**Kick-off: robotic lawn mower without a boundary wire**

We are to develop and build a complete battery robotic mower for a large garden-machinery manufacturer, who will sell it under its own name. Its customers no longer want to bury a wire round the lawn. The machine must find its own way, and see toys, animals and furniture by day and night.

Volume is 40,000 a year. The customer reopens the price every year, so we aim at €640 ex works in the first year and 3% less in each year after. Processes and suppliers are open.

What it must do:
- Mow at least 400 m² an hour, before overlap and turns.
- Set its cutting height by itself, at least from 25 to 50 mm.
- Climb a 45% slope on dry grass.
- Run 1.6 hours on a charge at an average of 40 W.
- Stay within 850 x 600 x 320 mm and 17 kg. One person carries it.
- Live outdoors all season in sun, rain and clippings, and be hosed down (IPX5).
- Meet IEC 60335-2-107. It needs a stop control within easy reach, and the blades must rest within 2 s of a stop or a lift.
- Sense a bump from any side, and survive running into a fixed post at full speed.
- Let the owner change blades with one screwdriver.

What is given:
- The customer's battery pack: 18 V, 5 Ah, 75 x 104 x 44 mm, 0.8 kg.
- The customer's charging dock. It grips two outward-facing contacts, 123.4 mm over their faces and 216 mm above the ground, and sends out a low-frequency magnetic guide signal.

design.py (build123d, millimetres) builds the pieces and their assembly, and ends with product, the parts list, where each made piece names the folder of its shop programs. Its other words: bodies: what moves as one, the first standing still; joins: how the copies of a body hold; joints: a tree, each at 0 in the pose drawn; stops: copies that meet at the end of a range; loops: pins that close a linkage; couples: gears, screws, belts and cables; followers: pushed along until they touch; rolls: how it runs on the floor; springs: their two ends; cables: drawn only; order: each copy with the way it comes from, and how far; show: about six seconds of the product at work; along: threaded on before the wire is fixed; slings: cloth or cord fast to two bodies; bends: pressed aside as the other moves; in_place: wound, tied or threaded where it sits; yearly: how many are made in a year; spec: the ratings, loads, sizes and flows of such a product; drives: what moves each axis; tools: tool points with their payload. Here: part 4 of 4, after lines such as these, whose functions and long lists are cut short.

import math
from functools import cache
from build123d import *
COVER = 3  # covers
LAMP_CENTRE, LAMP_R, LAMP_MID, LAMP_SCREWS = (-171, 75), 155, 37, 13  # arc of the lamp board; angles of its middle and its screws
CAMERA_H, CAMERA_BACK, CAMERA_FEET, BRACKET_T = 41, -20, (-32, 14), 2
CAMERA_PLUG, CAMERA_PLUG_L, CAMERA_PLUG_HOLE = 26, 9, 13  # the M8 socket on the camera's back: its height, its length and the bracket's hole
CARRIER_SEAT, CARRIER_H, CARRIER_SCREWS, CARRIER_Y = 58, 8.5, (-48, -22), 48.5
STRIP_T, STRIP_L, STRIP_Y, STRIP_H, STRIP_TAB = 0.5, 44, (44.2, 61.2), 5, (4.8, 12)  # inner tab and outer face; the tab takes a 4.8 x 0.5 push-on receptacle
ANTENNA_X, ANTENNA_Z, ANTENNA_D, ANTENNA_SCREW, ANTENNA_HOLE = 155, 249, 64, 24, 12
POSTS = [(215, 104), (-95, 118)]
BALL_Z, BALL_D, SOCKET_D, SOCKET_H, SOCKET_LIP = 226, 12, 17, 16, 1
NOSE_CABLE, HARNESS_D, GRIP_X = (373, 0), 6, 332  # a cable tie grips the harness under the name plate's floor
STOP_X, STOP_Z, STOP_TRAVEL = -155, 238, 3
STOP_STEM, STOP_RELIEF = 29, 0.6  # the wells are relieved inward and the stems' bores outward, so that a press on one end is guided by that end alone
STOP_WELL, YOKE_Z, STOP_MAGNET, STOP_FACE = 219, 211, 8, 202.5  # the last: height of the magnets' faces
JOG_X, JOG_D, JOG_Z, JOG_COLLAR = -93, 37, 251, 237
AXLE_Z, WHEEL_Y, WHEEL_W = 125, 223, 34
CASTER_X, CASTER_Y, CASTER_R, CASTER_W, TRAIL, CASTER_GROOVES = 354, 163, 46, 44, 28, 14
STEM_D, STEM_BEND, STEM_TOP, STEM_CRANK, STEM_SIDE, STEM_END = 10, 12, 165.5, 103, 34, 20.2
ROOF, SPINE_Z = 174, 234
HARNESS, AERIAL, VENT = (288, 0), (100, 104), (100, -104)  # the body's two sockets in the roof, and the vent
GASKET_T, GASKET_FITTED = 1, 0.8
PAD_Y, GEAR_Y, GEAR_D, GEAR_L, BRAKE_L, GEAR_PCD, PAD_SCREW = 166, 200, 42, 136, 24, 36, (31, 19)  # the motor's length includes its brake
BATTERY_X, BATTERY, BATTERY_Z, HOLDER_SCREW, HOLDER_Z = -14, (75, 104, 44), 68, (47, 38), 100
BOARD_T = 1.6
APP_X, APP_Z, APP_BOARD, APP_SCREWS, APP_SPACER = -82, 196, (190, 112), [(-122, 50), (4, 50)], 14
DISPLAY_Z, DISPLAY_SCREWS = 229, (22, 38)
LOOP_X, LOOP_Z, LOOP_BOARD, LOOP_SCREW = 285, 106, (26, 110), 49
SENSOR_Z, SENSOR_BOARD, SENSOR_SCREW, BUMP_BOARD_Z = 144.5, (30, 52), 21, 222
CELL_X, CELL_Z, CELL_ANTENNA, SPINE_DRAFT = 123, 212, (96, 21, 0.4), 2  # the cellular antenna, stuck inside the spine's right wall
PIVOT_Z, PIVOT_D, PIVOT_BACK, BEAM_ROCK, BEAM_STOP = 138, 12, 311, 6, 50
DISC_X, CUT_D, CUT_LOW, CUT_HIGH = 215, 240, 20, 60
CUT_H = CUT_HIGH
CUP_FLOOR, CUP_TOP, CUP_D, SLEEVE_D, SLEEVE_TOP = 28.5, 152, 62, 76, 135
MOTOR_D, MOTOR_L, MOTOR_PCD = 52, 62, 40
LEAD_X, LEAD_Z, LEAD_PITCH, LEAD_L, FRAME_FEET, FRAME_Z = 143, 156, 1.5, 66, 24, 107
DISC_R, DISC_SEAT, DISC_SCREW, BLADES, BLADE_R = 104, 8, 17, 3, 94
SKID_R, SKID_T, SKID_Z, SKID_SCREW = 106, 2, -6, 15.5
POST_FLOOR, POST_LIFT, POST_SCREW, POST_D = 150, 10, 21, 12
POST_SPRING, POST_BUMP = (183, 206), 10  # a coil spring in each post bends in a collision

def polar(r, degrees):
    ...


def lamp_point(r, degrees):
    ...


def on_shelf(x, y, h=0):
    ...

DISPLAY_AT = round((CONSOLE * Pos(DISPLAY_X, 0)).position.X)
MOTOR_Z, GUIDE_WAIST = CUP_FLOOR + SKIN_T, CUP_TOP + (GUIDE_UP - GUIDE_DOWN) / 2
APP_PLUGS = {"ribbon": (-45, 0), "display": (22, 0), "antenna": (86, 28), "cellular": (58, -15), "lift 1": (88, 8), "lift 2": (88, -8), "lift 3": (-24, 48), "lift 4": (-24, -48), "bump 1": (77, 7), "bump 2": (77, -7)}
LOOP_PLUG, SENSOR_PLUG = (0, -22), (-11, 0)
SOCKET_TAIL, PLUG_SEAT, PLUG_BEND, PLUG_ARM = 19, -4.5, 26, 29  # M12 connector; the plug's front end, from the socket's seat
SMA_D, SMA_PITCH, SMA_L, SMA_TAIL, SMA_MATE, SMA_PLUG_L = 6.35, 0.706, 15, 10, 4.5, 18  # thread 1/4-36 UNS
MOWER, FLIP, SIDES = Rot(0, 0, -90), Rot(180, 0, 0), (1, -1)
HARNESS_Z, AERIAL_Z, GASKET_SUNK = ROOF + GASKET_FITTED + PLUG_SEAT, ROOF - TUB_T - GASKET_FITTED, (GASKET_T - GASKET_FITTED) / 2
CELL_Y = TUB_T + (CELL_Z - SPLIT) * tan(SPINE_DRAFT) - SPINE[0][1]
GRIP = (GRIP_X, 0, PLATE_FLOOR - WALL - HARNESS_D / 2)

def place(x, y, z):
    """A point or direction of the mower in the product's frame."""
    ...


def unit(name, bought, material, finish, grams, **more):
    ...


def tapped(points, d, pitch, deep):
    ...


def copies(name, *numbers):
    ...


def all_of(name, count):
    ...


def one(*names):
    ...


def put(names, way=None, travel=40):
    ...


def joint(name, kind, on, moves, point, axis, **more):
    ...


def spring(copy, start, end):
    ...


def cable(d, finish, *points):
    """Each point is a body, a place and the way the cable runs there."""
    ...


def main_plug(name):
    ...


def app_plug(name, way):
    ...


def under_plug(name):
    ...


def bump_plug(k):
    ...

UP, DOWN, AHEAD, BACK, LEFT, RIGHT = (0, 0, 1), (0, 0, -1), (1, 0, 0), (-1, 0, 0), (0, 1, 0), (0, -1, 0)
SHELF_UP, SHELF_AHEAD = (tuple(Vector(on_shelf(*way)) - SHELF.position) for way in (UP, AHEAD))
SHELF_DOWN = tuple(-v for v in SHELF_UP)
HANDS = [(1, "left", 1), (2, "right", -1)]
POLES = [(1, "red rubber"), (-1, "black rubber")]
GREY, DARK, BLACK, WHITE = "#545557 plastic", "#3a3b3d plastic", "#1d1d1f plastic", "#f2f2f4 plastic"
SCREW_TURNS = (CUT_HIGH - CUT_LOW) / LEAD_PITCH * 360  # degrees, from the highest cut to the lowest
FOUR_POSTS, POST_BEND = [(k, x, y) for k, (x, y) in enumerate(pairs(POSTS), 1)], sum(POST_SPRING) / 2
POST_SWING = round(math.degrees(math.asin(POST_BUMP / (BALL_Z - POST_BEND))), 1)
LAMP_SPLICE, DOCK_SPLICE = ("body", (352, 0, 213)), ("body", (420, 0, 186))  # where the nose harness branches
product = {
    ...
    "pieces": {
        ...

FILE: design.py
        **unit("Aerial nut", "SMA panel nut 1/4-36, hexagon 9.5, 2 thick", "brass, gold plated", "gold", 0.8, threads=tapped([(0, 0)], SMA_D, SMA_PITCH, 2)),
        **unit("Aerial plug", "SMA cable plug, straight, IP67", "brass, gold plated", "gold", 3.8, threads=tapped([(0, 0)], SMA_D, SMA_PITCH, SMA_MATE)),
        **unit("Harness gasket", "flat rubber washer 16 x 20 x 1, EPDM", "rubber EPDM", "black rubber", 0.14), **unit("Aerial gasket", "flat rubber washer 6.35 x 11 x 1, EPDM", "rubber EPDM", "black rubber", 0.08),
        **unit("Vent gasket", "flat rubber washer 12 x 16.5 x 1, EPDM", "rubber EPDM", "black rubber", 0.12), **unit("Bonded seal", "bonded seal M4, 4.5 x 7 x 1, nitrile", "stainless steel", "stainless steel", 0.14),
        **unit("Battery pad", "EPDM sponge pad 60 x 90 x 3, self-adhesive", "foam", "black foam", 2.5), **unit("Bellows tie", "cable tie 3.6 x 300, nylon, 180 N", "pa66", BLACK, 1.38, flexible=True),
        **unit("Harness grip", "cable tie 3.6 x 140, nylon, 180 N", "pa66", BLACK, 0.4, flexible=True),
        **unit("Shaft seal", "rotary shaft seal 12 x 22 x 7, type AS, nbr", "rubber", "black rubber", 4.1),
        **unit("Pivot bush", "flanged plain bush 12 x 14 x 9, flange 20, plastic", "filled pa6 with solid lubricant", "dark grey plastic", 0.77),
        **unit("Thrust bush", "flanged plain bush 6 x 8 x 4, flange 12, plastic", "filled pa6 with solid lubricant", "dark grey plastic", 0.22),
        **unit("Guide bush", "plain sleeve bush 8 x 10 x 10, plastic", "filled pa6 with solid lubricant", "dark grey plastic", 0.4),
        **unit("Pivot circlip", "shaft circlip DIN 471 12 x 1, groove 11.5 x 1.1", "spring steel", "blackened spring steel", 0.5),
        **unit("Caster pin", "slotted spring pin ISO 8752 3 x 16, heavy duty, 6.32 kN", "spring steel", "oiled spring steel", 0.53, flexible=True),
        **unit("Caster shim", "shim ring 10 x 16 x 1, steel, DIN 988", "steel strip, cold rolled", "steel", 0.96), **unit("Stop shim", "shim ring 8 x 14 x 0.5, steel, DIN 988", "steel strip, cold rolled", "steel", 0.41),
        **unit("Board spacer", "circuit board spacer 3.6 x 7 x 14, nylon", "pa6", WHITE, 0.45),
        **unit("Swivel spacer", "steel spacer tube 10.2 x 13 x 18", "mild steel", "zinc steel", 7.2), **unit("Caster spacer", "steel spacer tube 10.2 x 13 x 10", "mild steel", "zinc steel", 4),
        **unit("Wheel washer", "extra large washer ISO 7094 M8, 9 x 28 x 3, zinc steel", "mild steel", "zinc steel", 13), **unit("Centre washer", "large or penny washer ISO7093 M4, 12 x 1, zinc steel", "mild steel", "zinc steel", 0.77),
    },
    "bodies": {
        "chassis": one("Lower chassis", "Upper chassis"),
        **{f"{hand} wheel": [f"{name}-{k}" for name in ("Wheel", "Tyre", "Wheel trim", "Wheel hub", "Wheel shaft", "Axle bearing inner", "Wheel washer", "Wheel nut", "Wheel cap", "Cap insert")] for k, hand, _ in HANDS},
        "beam": ["Front beam-1", *all_of("Pivot bush", 2), *all_of("Caster bearing outer", 4)],
        **{f"{hand} stem": [f"Caster stem-{k}", f"Swivel spacer-{k}", f"Caster spacer-{k}", *copies("Caster bearing inner", 2 * k - 1, 2 * k, 2 * k + 3, 2 * k + 4), *(f"Caster {name}-{n}" for name in ("shim", "nut", "pin") for n in (k, k + 2))] for k, hand, _ in HANDS},
        **{f"{hand} caster": [f"Caster wheel-{k}", f"Caster cap-{k}", *copies("Caster bearing outer", 2 * k + 3, 2 * k + 4)] for k, hand, _ in HANDS},
        "height screw": one("Height screw", "Height shaft", "Set screw"),
        "height nut": one("Height nut"),
        "cutting unit": [*one("Motor cup", "Cutting guard", "Cutting motor", "Cup O-ring", "Cutting bellows"), "Bellows tie-2", *all_of("Guide bush", 2), *all_of("Cutting motor screw", 4)],
        "disc": [*one("Blade disc", "Disc hub", "Cutting shaft", "Skid bearing inner", "Centre washer", "Centre screw"), *(copy for name in ("Disc screw", "Blade insert", "Blade screw") for copy in all_of(name, BLADES))],
        **{f"blade {k}": [f"Blade-{k}"] for k in range(1, BLADES + 1)},
        "skid plate": [*one("Skid plate", "Skid hub", "Skid bearing outer"), *all_of("Skid plate screw", 3)],
        "stop button": [*one("Stop button", "Stop yoke"), *all_of("Stop magnet", 2), *all_of("Yoke screw", 2)],
        "jog wheel": one("Jog wheel", "Encoder shaft"),
        "plungers": [*all_of("Post plunger", 4), *all_of("Post magnet", 4)],
        **{f"post {k}": [f"Post ball-{k}", f"Post spring-{k}"] for k, _, _ in FOUR_POSTS},
        "body": [
            *one("Body", "Top cover", "Antenna cover", "Name plate", "Left hatch", "Right hatch", "Bumper", "Nose insert", "Nose pod", "Camera window", "Camera glass", "Camera bracket", "Camera", "Antenna"),
            *one("Left contact carrier", "Right contact carrier", "Left headlight", "Right headlight", "Harness grip", "Carrying handle"),
            *(copy for name in ("Contact strip", "Lamp board", "Lamp gasket", "Bump magnet", "Handle screw", "Nose insert screw", "Bracket screw", "Camera screw", "Antenna screw") for copy in all_of(name, 2)),
            *(copy for name in ("Pod screw", "Contact screw", "Lamp screw", "Post socket", "Socket retainer") for copy in all_of(name, 4)),
            *all_of("Retainer screw", 8), *all_of("Cover screw", 12), *all_of("Bumper screw", 6),
        ],
    },
    "joins": [
        *([f"{a}-{k}", f"{b}-{k}", how] for k in (1, 2) for a, b, how in (
            ("Tyre", "Wheel", "overmould"), ("Wheel trim", "Wheel", "stake"), ("Wheel cap", "Wheel", "snap"), ("Cap insert", "Wheel cap", "glue"), ("Axle bearing outer", "Motor flange", "press"), ("Shaft seal", "Motor flange", "press"),
            ("Axle bearing inner", "Wheel shaft", "glue"), ("Caster cap", "Caster wheel", "snap"))),  # anaerobic retaining compound of medium strength keeps the inner ring from creeping on the shaft
        *([copy, f"{b}-1", "press"] for a, count, b in (("Pivot bush", 2, "Front beam"), ("Guide rod", 3, "Lower chassis"), ("Guide bush", 2, "Motor cup"), ("Thrust bush", 1, "Height frame"), ("Buffer", 4, "Upper chassis")) for copy in all_of(a, count)),
        *([copy, "Body-1", "glue"] for copy in all_of("Bump magnet", 2)),
        *(["Stop yoke-1", f"Stop magnet-{k}", "stake"] for k in (1, 2)),
        *([f"Bellows tie-{k}", "Cutting bellows-1", "clamp"] for k in (1, 2)),
        *([f"Post plunger-{k}", f"Post magnet-{k}", "stake"] for k in range(1, 5)),
        *([f"Caster bearing outer-{k}", "Front beam-1" if k < 5 else f"Caster wheel-{(k - 3) // 2}", "press"] for k in range(1, 9)),
        *([f"Caster pin-{k}", f"Caster stem-{2 - k % 2}", "press"] for k in range(1, 5)),
        *([f"{a}-{k}", b, how] for k in range(1, 5) for a, b, how in (("Post socket", "Body-1", "press"), ("Post ball", f"Post spring-{k}", "clamp"), ("Post spring", f"Post plunger-{k}", "clamp"))),
        *([f"Blade insert-{k}", "Blade disc-1", "press"] for k in range(1, BLADES + 1)),
        *([*one(a, b), how] for a, b, how in (
            ("Pivot pin", "Lower chassis", "press"), ("Pivot circlip", "Pivot pin", "snap"), ("Skid bearing outer", "Skid hub", "press"), ("Jog wheel", "Encoder shaft", "press"), ("Encoder", "Application board", "solder"),
            ("Battery pad", "Battery", "glue"), ("Cellular antenna", "Upper chassis", "glue"), ("Harness grip", "Body", "tie"), ("Display lens", "Upper chassis", "glue"), ("Camera window", "Nose pod", "glue"), ("Camera glass", "Camera window", "glue"), ("Name plate", "Body", "snap"), ("Left hatch", "Body", "snap"), ("Right hatch", "Body", "snap"))),
    ],
    "joints": [
        *(joint(f"{hand} drive", "hinge", "chassis", f"{hand} wheel", (0, side * WHEEL_Y, AXLE_Z), LEFT) for _, hand, side in HANDS),
        joint("height drive", "hinge", "chassis", "height screw", (LEAD_X, 0, LEAD_Z), UP, range=[0, SCREW_TURNS]),
        joint("height nut", "slide", "chassis", "height nut", (LEAD_X, 0, CUT_H + CUP_TOP), UP, range=[CUT_LOW - CUT_H, CUT_HIGH - CUT_H]),
        joint("cutting height", "slide", "chassis", "cutting unit", (DISC_X, 0, CUT_H), UP, range=[CUT_LOW - CUT_H, CUT_HIGH - CUT_H]),
        joint("disc", "hinge", "cutting unit", "disc", (DISC_X, 0, CUT_H), UP),
        *(joint(f"blade {k + 1}", "hinge", "disc", f"blade {k + 1}", (DISC_X + x, y, CUT_H), UP) for k in range(BLADES) for x, y in [polar(BLADE_R, 360 * k / BLADES)]),
        joint("skid plate", "hinge", "disc", "skid plate", (DISC_X, 0, CUT_H + SKID_Z), UP),
        joint("beam", "hinge", "chassis", "beam", (CASTER_X, 0, PIVOT_Z), AHEAD, range=[-BEAM_ROCK, BEAM_ROCK], holds_by="load", lifted=True),  # it swings freely as the casters follow the ground; on a level floor it can only rock lifted
        *(joint(f"{hand} swivel", "hinge", "beam", f"{hand} stem", (CASTER_X, side * CASTER_Y, PIVOT_Z), UP) for _, hand, side in HANDS),
        *(joint(f"{hand} caster", "hinge", f"{hand} stem", f"{hand} caster", (CASTER_X - TRAIL, side * CASTER_Y, CASTER_R), LEFT) for _, hand, side in HANDS),
        joint("body lift", "slide", "chassis", "plungers", (*POSTS[0], POST_FLOOR), UP, range=[0, POST_LIFT]),  # each of the four plungers slides by itself
        *(joint(f"post {k}", "hinge", "plungers", f"post {k}", (x, y, POST_BEND), LEFT, range=[-POST_SWING, POST_SWING], flexes=f"Post spring-{k}") for k, x, y in FOUR_POSTS),  # the springs bend every way, so the body floats 10 mm sideways too
        joint("body bump", "hinge", "post 1", "body", (*POSTS[0], BALL_Z), LEFT, range=[-POST_SWING, POST_SWING]),
        joint("stop button", "slide", "chassis", "stop button", (STOP_X, 0, STOP_Z), DOWN, range=[0, STOP_TRAVEL]),
        joint("jog wheel", "hinge", "chassis", "jog wheel", (JOG_X, 0, JOG_Z), UP),  # it is also pushed 0.5 mm to work the encoder's switch
    ],
    "loops": [{"type": "ball", "between": ["body", f"post {k}"], "at": place(x, y, BALL_Z), "axis": place(*LEFT)} for k, x, y in FOUR_POSTS[1:]],
    "stops": [
        {"joint": "cutting height", "at": CUT_LOW - CUT_H, "between": one("Motor cup", "Lower chassis")}, {"joint": "cutting height", "at": CUT_HIGH - CUT_H, "between": one("Motor cup", "Upper chassis")},
        {"joint": "height nut", "at": CUT_LOW - CUT_H, "between": one("Height nut", "Height screw")},
        *({"joint": "post 1", "at": side * POST_SWING, "between": one("Body", "Buffer")} for side in SIDES),
        *({"joint": "beam", "at": side * BEAM_ROCK, "between": one("Front beam", "Lower chassis")} for side in SIDES),
        {"joint": "body lift", "at": 0, "between": one("Post plunger", "Upper chassis")}, {"joint": "body lift", "at": POST_LIFT, "between": one("Post plunger", "Post cap")},
        {"joint": "stop button", "at": 0, "between": one("Stop yoke", "Upper chassis")}, {"joint": "stop button", "at": STOP_TRAVEL, "between": one("Stop button", "Upper chassis")},
    ],
    "couples": [{"follows": "height nut", "drive": "height drive", "ratio": -LEAD_PITCH / 360, "between": one("Height nut", "Height screw")}],
    "followers": [{"joint": "cutting height", "between": one("Motor cup", "Height nut"), "toward": -1}],
    "bends": [[copy, "Body-1"] for copy in all_of("Buffer", 4)],
    "springs": [
        *(spring(f"Lift spring-{k}", ("plungers", x, y, POST_FLOOR + 3), ("chassis", x, y, ROOF)) for k, x, y in FOUR_POSTS),
        *(spring(f"Post spring-{k}", ("plungers", x, y, POST_SPRING[0]), (f"post {k}", x, y, POST_SPRING[1])) for k, x, y in FOUR_POSTS),
        *(spring(f"Stop spring-{k}", ("chassis", STOP_X, side * STOP_STEM, STOP_WELL + 0.5), ("stop button", STOP_X, side * STOP_STEM, STOP_Z - COVER)) for k, _, side in HANDS),
    ],
    "slings": [["Cutting bellows-1", "chassis", "cutting unit"], *([f"Post bellows-{k}", "chassis", f"post {k}"] for k, _, _ in FOUR_POSTS)],
    "drives": [
        *({"joint": f"{hand} drive", "by": [f"Wheel motor-{k}", f"Wheel shaft-{k}"], "rated": 5, "peak": 8, "speed": 240} for k, hand, _ in HANDS),
        {"joint": "disc", "by": one("Cutting motor", "Cutting shaft"), "rated": 0.2, "peak": 0.4, "speed": 13800},
        {"joint": "height drive", "by": one("Height motor", "Height shaft"), "rated": 0.25, "peak": 0.25, "speed": 540},
    ],
    "tools": [{"on": "Blade disc-1", "at": place(DISC_X, 0, CUT_H), "payload_kg": 0}],
    "rolls": {"along": place(*AHEAD), "wheels": [*([f"{hand} drive", f"Tyre-{k}"] for k, hand, _ in HANDS), *([f"{hand} caster", f"Caster wheel-{k}"] for k, hand, _ in HANDS)]},
    # Supply: the 18 V 5 Ah pack (20 A protection) feeds the main board through a 10 A fuse, and behind it only three switches. Off, it gives no current.
    # Main switch: turned on by a push on the jog wheel or by the dock, held by the controller. It feeds 12 V for the gates, 3.3 V, 2 A, for controllers, sensors, display and radios, and, each by its own switch and fuse, camera (0.35 A) and headlights (0.06 A).
    # Motor switch: 18 V, 8 A and 13 A for a moment, to all four drivers. Charge switch: the dock's 21 V, 4.2 A charger, through the contact strips and three pins each way of the harness plug; dock, current, voltage and thermistor are read.
    # The 3.3 V converter takes its supply through a diode each from the main switch and from the dock, so that the controller can charge a pack whose protection has cut it off.
    # Wheel motors (2 A, limited to 3 A) and cutting motor (3 A, limited to 5.8 A): a three-phase driver and a shunt each, 8-core cable of three phases and five Hall wires, and two cores more for each wheel's brake, on plugs of 12 poles for the wheels and 10 for the cutter. Resistors brake them: from 11.6 A the disc stops in 1.1 s.
    # Wheel brakes: fed from behind the motor switch, pulsed down to 12 V to open them and then to 6 V to hold them open. Without current their springs close them.
    # Height motor (limited to 0.43 A, its rated torque): H-bridge on the main board, pulsed down to 12 V, 5-core cable; its encoder counts from the upper stop, where the thrust bush takes the 240 N.
    # Loop board, camera and headlights: the main board's loop plug and 12-pole nose plug. Display, jog wheel, antennas and alarm (heard through the vent's membrane): the application board.
    # Lift sensors under all four posts and two collision sensors under the body's magnets: plugs on the application board, and through the latched ribbon to the main controller, whose accelerometer senses tilt.
    # Stop circuit: two Hall channels under the stop button's magnets, each with its own line and latch. A low or broken line opens the motor switch, floats the bridges and closes the brakes, until the jog wheel is pushed to restart.
    "cables": [
        cable(6, "red rubber", main_plug("battery"), ("chassis", (-122, 4, 88), AHEAD), ("chassis", (BATTERY_X - BATTERY[0] / 2, 0, 90), AHEAD)),
        *(cable(7, "black rubber", main_plug(f"{hand} wheel"), ("chassis", (-28, side * 38, 129), AHEAD), ("chassis", (0, side * (GEAR_Y - GEAR_L), AXLE_Z), (0, side, 0))) for _, hand, side in HANDS),
        cable(7, "black rubber", main_plug("cutter"), ("chassis", (-75, 66, 100), AHEAD), ("chassis", (12, 66, 95), AHEAD), ("chassis", (84, 60, 165), (0.3, 0, 1)), ("cutting unit", (135, 59, 222), AHEAD),
              ("cutting unit", (170, 56, 224), (1, -0.4, 0)), ("cutting unit", (194, 30, 223), (0.5, -1, -0.3)), ("cutting unit", (204, 10, 196), DOWN), ("cutting unit", (204, 10, CUT_H + MOTOR_Z + MOTOR_L), DOWN)),
        cable(4, "grey rubber", main_plug("height"), ("chassis", (-75, -70, 118), AHEAD), ("chassis", (0, -70, 99), AHEAD), ("chassis", (55, -62, 118), AHEAD), ("chassis", (106, -38, 111), (1, 0.8, -0.3)), ("chassis", (LEAD_X - 7.8, -7.8, 100), (1, 1, 0))),
        cable(4, "grey rubber", main_plug("loop"), ("chassis", (-75, -76, 104), AHEAD), ("chassis", (0, -77, 90), AHEAD), ("chassis", (50, -78, 108), AHEAD), ("chassis", (235, -84, 118), AHEAD), ("chassis", (276, -46, 128), (0.5, 1, 0)), ("chassis", (LOOP_X, LOOP_PLUG[1], LOOP_Z + 4), DOWN)),
        cable(6, "black rubber", main_plug("nose"), ("chassis", (-75, -63, 104), (1, -0.1, 0.1)), ("chassis", (0, -66, 90), AHEAD), ("chassis", (50, -69, 110), AHEAD), ("chassis", (215, -75, 126), AHEAD), ("chassis", (280, -30, 130), (0.3, 1, 0.1)), ("chassis", (*HARNESS, ROOF + GASKET_FITTED - SOCKET_TAIL), UP)),
        cable(HARNESS_D, "black rubber", ("chassis", (HARNESS[0], PLUG_ARM, HARNESS_Z + PLUG_BEND), LEFT), ("chassis", (310, 51, 194), AHEAD), ("chassis", (332, 29, 192), RIGHT), ("chassis", (332, -24, 194), RIGHT),
              ("chassis", (310, -46, 200), (-1, 0, 0.2)), ("body", (288, -24, 210), (0, 1, 0.3)), ("body", GRIP, AHEAD), (*LAMP_SPLICE, (1, 0, -0.7))),  # 250 from plug to grip: too short to reach blades or casters
        cable(HARNESS_D, "black rubber", (*LAMP_SPLICE, (1, 0, -0.7)), ("body", (*NOSE_CABLE, 199), (1, 0, -0.5)), (*DOCK_SPLICE, SHELF_AHEAD)),
        cable(5, "black rubber", (*DOCK_SPLICE, SHELF_AHEAD), ("body", on_shelf(CAMERA_BACK - CAMERA_PLUG_L, 0, CAMERA_PLUG), SHELF_AHEAD)),

        *(cable(2.4, finish, (*DOCK_SPLICE, (1, side, 0)), ("body", on_shelf(-42, side * 36, 30), (0.4, 0.5 * side, 1)), ("body", on_shelf(sum(CARRIER_SCREWS) / 2, side * STRIP_Y[0], CARRIER_SEAT - STRIP_TAB[1]), SHELF_UP)) for side, finish in POLES),
        *(cable(4, "white rubber", (*LAMP_SPLICE, (0.2, side, -0.8)), ("body", (376, side * 44, 162), (0.5, 0.6 * side, -0.6)), ("body", (406, side * 104, 138), (0.5, side, -0.3)), ("body", (432, side * 152, 128), (0.6, 0.8 * side, 0)),
                ("body", on_shelf(x, side * y, -12), SHELF_UP), ("body", on_shelf(x, side * y), SHELF_UP)) for side in SIDES for x, y in [lamp_point(LAMP_R, 0)]),
        cable(2.8, "black rubber", ("body", (ANTENNA_X, 0, ANTENNA_Z), DOWN), ("body", (150, 12, 239), (-0.4, 1, 0)), ("chassis", (110, 66, 239), (-1, 0.7, 0)), ("chassis", (50, 88, 220), (-1, 0.2, -0.5)), ("chassis", (24, 110, 206), LEFT),
              ("chassis", (50, 128, 210), (1, 0, 0.3)), ("chassis", (84, 110, 218), (1, -0.4, 0)), ("chassis", (*AERIAL, AERIAL_Z + SMA_L - SMA_MATE + SMA_PLUG_L), DOWN)),  # 300 long: too short to reach a tyre
        cable(2.8, "black rubber", ("chassis", (*AERIAL, AERIAL_Z - SMA_TAIL), DOWN), ("chassis", (76, 84, 146), (-1, -0.8, 0)), ("chassis", (36, 40, 190), (-0.6, -0.3, 1)), app_plug("antenna", BACK)),
        cable(1.1, "black rubber", app_plug("cellular", AHEAD), ("chassis", (20, -26, 202), (1, -0.5, 0)), ("chassis", (64, -58, 202), (1, -0.5, 0.1)), ("chassis", (CELL_X, CELL_Y + 1, CELL_Z), AHEAD)),
        cable(1, "grey plastic", main_plug("ribbon"), ("chassis", (-80, 0, 136), AHEAD), ("chassis", (-14, 0, 134), AHEAD), ("chassis", (0, 0, 146), UP), ("chassis", (-14, 0, 158), BACK), ("chassis", (-108, 0, 158), BACK),
              ("chassis", (APP_X + APP_PLUGS["ribbon"][0], 0, 177), UP), under_plug("ribbon")),  # folded: the lid lifts 280 before it is taut
        cable(0.3, "#c8862a plastic", app_plug("display", UP), ("chassis", (-52, 0, 209), AHEAD), ("chassis", (0, 0, 209), AHEAD), ("chassis", (5, 0, 214), UP), ("chassis", (0, 0, 219), BACK), ("chassis", (-44, 0, 219), BACK),
              ("chassis", (-49, 0, 224), UP), ("chassis", (DISPLAY_AT - DISPLAY_SCREWS[0] - 3, 0, DISPLAY_Z - 1), AHEAD)),  # folded, to be plugged in before the board goes into the lid
        *(cable(4, "grey rubber", ("chassis", (POSTS[0][0] + SENSOR_PLUG[0], side * POSTS[0][1], SENSOR_Z - BOARD_T - 2), BACK), ("chassis", (130, side * 76, 140), (-1, -0.4 * side, 0)), ("chassis", (30, side * 18, 164), (-1, -0.4 * side, 0.3)), under_plug(f"lift {k}")) for k, _, side in HANDS),
        *(cable(4, "grey rubber", ("chassis", (POSTS[1][0] - SENSOR_PLUG[0], side * POSTS[1][1], SENSOR_Z - BOARD_T - 2), AHEAD), ("chassis", (-64, side * 98, 145), (0, -side, 0.2)), ("chassis", (-92, side * 58, 162), (-0.7, -0.6 * side, 0.5)), under_plug(f"lift {k + 2}")) for k, _, side in HANDS),
        cable(4, "grey rubber", bump_plug(0), ("chassis", (70, 0, 210), DOWN), ("chassis", (44, 1, 182), (-1, 0, -0.6)), ("chassis", (8, 3, 168), BACK), under_plug("bump 1")),
        cable(4, "grey rubber", bump_plug(1), ("chassis", (200, -24, 225), (-0.4, -1, 0)), ("chassis", (174, -57, 225), (-1, -0.2, 0)), ("chassis", (128, -58, 223), BACK), ("chassis", (76, -36, 198), (-1, 0.6, -0.6)), ("chassis", (8, -3, 168), BACK), under_plug("bump 2")),
    ],
    "order": [
        put(one("Lower chassis")), put(one("Pivot pin"), AHEAD), put(all_of("Guide rod", 3), UP),
        *(step for k, hand, side in HANDS for out in [(0, side, 0)] for four in [range(4 * k - 3, 4 * k + 1)] for step in (
            {"group": f"{hand} drive", "steps": [
                put([f"Motor flange-{k}"]), put([f"Axle bearing outer-{k}", f"Axle bearing inner-{k}"], out, 70),  # pressed by its outer ring, with the anvil in the empty flange
                put([f"Wheel motor-{k}", f"Wheel shaft-{k}"], (0, -side, 0), 110), put(copies("Bonded seal", *four), out), put(copies("Wheel motor screw", *four), out), put([f"Shaft seal-{k}"], out, 70), put([f"Flange O-ring-{k}"], (0, -side, 0), 100)]},
            put([f"@{hand} drive"], out, 110), put(copies("Flange screw", *four), out))),
        {"group": "height drive", "steps": [put(one("Height frame")), put(one("Thrust bush"), UP), put(one("Height motor", "Height shaft"), DOWN, 80), put(all_of("Height motor screw", 4), UP), put(one("Height screw"), UP), put(one("Set screw"), AHEAD)]},
        put(["@height drive"], UP, 90), put(all_of("Frame screw", 2), UP), put(one("Height nut"), UP), put(one("Cutting bellows"), UP, 80),
        {"group": "motor cup", "steps": [put(one("Motor cup")), put(["Guide bush-1"], DOWN), put(["Guide bush-2"], UP)]}, put(["@motor cup"], UP, 160),
        {"put": all_of("Bellows tie", 2), "in_place": "tied"}, put(one("Cup O-ring"), UP, 140), put(one("Cutting motor", "Cutting shaft"), UP, 180),
        put(one("Cutting guard"), DOWN, 60), put(all_of("Cutting motor screw", 4), DOWN),
        put(one("Battery", "Main board", "Loop board"), UP, 110), put(one("Battery pad"), UP), put(one("Battery holder"), UP, 80), put([*all_of("Holder screw", 4), *all_of("Loop board screw", 2)], UP),
        {"group": "upper chassis", "steps": [
            put(one("Upper chassis")), put([*one("Harness gasket", "Vent gasket", "Display lens", "Jog wheel O-ring"), *all_of("Stop O-ring", 2), *all_of("Buffer", 4)], UP), put(one("Harness socket", "Vent plug"), UP),
            put(one("Harness nut", "Vent nut", "Aerial gasket"), DOWN), put(one("Aerial socket"), DOWN), put(one("Aerial nut"), UP),
            put(all_of("Stop shim", 2), UP), put(all_of("Stop spring", 2), UP), put(one("Stop button"), UP),
            {"group": "stop yoke", "steps": [put(one("Stop yoke")), put(all_of("Stop magnet", 2), DOWN)]}, put(["@stop yoke"], DOWN, 70), put(all_of("Yoke screw", 2), DOWN),
            put([*one("Display", "Cellular antenna"), *all_of("Sensor board", 4), *all_of("Bump board", 2)], DOWN, 100), put([*all_of("Display screw", 4), *all_of("Sensor board screw", 8), *all_of("Bump board screw", 4)], DOWN),
            {"group": "application board", "steps": [put(one("Application board")), put(one("Encoder", "Encoder shaft"), UP)]}, put(all_of("Board spacer", 4), DOWN, 70), put(["@application board"], DOWN, 90), put(all_of("Application board screw", 4), DOWN), put(one("Jog wheel"), UP)]},
        put(one("Chassis seal"), UP), put(["@upper chassis"], UP, 100), put(all_of("Chassis screw", 14), UP),
        *({"group": f"plunger {k}", "steps": [put([f"Post plunger-{k}"]), put([f"Post magnet-{k}"], DOWN)]} for k, _, _ in FOUR_POSTS),
        put([f"@plunger {k}" for k, _, _ in FOUR_POSTS], UP),
        *(put(all_of(name, count), UP, 50) for name, count in (("Lift spring", 4), ("Post O-ring", 4), ("Post cap", 4), ("Post cap screw", 8), ("Post spring", 4), ("Post ball", 4), ("Post bellows", 4))),
        *({"group": f"{hand} caster", "steps": [
            put([f"Caster wheel-{k}"]), put([f"Caster bearing {ring_name}-{2 * k + 3}" for ring_name in ("outer", "inner")], LEFT), put([f"Caster spacer-{k}"], RIGHT), put([f"Caster bearing {ring_name}-{2 * k + 4}" for ring_name in ("outer", "inner")], RIGHT)]} for k, hand, _ in HANDS),
        *({"group": f"{hand} stem", "steps": [
            put([f"Caster stem-{k}"]), put([f"Caster pin-{k}"], RIGHT), put([f"Caster pin-{k + 2}"], (-TRAIL, 0, CASTER_R - STEM_CRANK)), put([f"Caster shim-{k}"], UP, 60), put([f"Caster shim-{k + 2}"], RIGHT, 50),
            put([f"@{hand} caster"], RIGHT, 60), put([f"Caster nut-{k + 2}"], RIGHT), put([f"Caster cap-{k}"], RIGHT)]} for k, hand, _ in HANDS),
        {"group": "beam", "steps": [
            put(one("Front beam")), put(["Pivot bush-1"], AHEAD), put(["Pivot bush-2"], BACK),
            *(put([f"Caster bearing outer-{k}", f"Caster bearing inner-{k}"], DOWN) for k in (1, 3)), put(all_of("Swivel spacer", 2), UP),
            *(put([f"Caster bearing outer-{k}", f"Caster bearing inner-{k}"], UP) for k in (2, 4)),
            put(["@left stem", "@right stem"], DOWN, 60), put(all_of("Caster nut", 2), UP)]},
        put(["@beam"], AHEAD, 90), put(one("Pivot circlip"), AHEAD),
        *(step for k, hand, side in HANDS for out in [(0, side, 0)] for step in (
            {"group": f"{hand} wheel", "steps": [put([f"Wheel-{k}"]), put([f"Tyre-{k}"], out, 50), put([f"Wheel trim-{k}"], out)]},  # the tyre is moulded onto the wheel, not pushed on
            {"group": f"{hand} cap", "steps": [put([f"Wheel cap-{k}"]), put([f"Cap insert-{k}"], out)]},
            *(put([name], out, 50) for name in (f"Wheel hub-{k}", f"@{hand} wheel", f"Wheel washer-{k}", f"Wheel nut-{k}", f"@{hand} cap")))),
        {"group": "disc", "steps": [put(one("Blade disc")), put(one("Disc hub"), UP), put(all_of("Blade insert", BLADES), UP), put(all_of("Disc screw", BLADES), DOWN), put(all_of("Blade", BLADES), DOWN), put(all_of("Blade screw", BLADES), DOWN)]},
        {"group": "skid plate", "steps": [put(one("Skid hub")), put(one("Skid bearing outer", "Skid bearing inner"), DOWN), put(one("Skid plate"), DOWN), put(all_of("Skid plate screw", 3), DOWN)]},
        *(put([name], DOWN) for name in ("@disc", "@skid plate", "Centre washer-1", "Centre screw-1")),
        {"group": "pod", "steps": [
            put(one("Nose pod")), put(one("Camera window"), SHELF_AHEAD), put(one("Camera glass"), SHELF_AHEAD), put(all_of("Contact strip", 2), SHELF_UP),
            put(one("Left contact carrier", "Right contact carrier"), SHELF_UP), put(all_of("Contact screw", 4), SHELF_DOWN, 70)]},
        {"group": "camera", "steps": [put(one("Camera bracket")), put(one("Camera"), SHELF_AHEAD), put(all_of("Camera screw", 2), tuple(-v for v in SHELF_AHEAD))]},
        {"group": "body", "steps": [
            put(one("Body")), {"put": one("Harness grip"), "in_place": "tied"},
            put(all_of("Post socket", 4), DOWN), put(all_of("Socket retainer", 4), DOWN), put(all_of("Retainer screw", 8), DOWN), put(["Antenna-1", *all_of("Bump magnet", 2)], UP), put(all_of("Antenna screw", 2), DOWN),
            put(one("Nose insert"), AHEAD, 60), put(all_of("Nose insert screw", 2), BACK, 20),
            put(all_of("Lamp gasket", 2), SHELF_UP), put(["@camera", *all_of("Lamp board", 2)], SHELF_UP), put(one("Left headlight", "Right headlight"), SHELF_UP), put([*all_of("Bracket screw", 2), *all_of("Lamp screw", 4)], SHELF_DOWN),
            put(["@pod"], SHELF_UP, 90), put(all_of("Pod screw", 4), SHELF_DOWN), put(one("Top cover"), UP, 110), put(one("Antenna cover", "Name plate", "Left hatch", "Right hatch"), UP), put(all_of("Cover screw", 12), DOWN),
            put(one("Bumper"), DOWN, 90), put(all_of("Bumper screw", 6), DOWN)]},  # last, since its flange covers screws of lamps and pod
        put(one("Harness plug", "Aerial plug"), UP, 20), put(["@body"], UP, 240),  # the plugs hang on the body's leads, and go on while it is held 180 over its place
        put(one("Carrying handle"), DOWN, 100), put(all_of("Handle screw", 2), BACK),
    ],
    "show": [
        {"light": True, "seconds": 0.3},
        {"move": {"jog wheel": 120, "height drive": 0.75 * SCREW_TURNS, "disc": 720}, "seconds": 1.4},
        {"move": {"roll": 500, "disc": 3960}, "seconds": 2, "steady": True},
        {"move": {"post 1": -0.8 * POST_SWING, "roll": 510, "disc": 4320}, "seconds": 0.3},
        {"move": {"post 1": 0, "left swivel": 180, "right swivel": 180, "roll": 350, "disc": 5760}, "seconds": 1},
        {"move": {"height drive": 0, "disc": 7200}, "seconds": 1},
        {"move": {"stop button": STOP_TRAVEL, "disc": 7400}, "seconds": 0.4},
    ],
    "spec": {"size": [540, 750, 280], "grams": 15000, "volts": 18, "watts": 40, "ip": 5, "run_hours": 1.6},
}
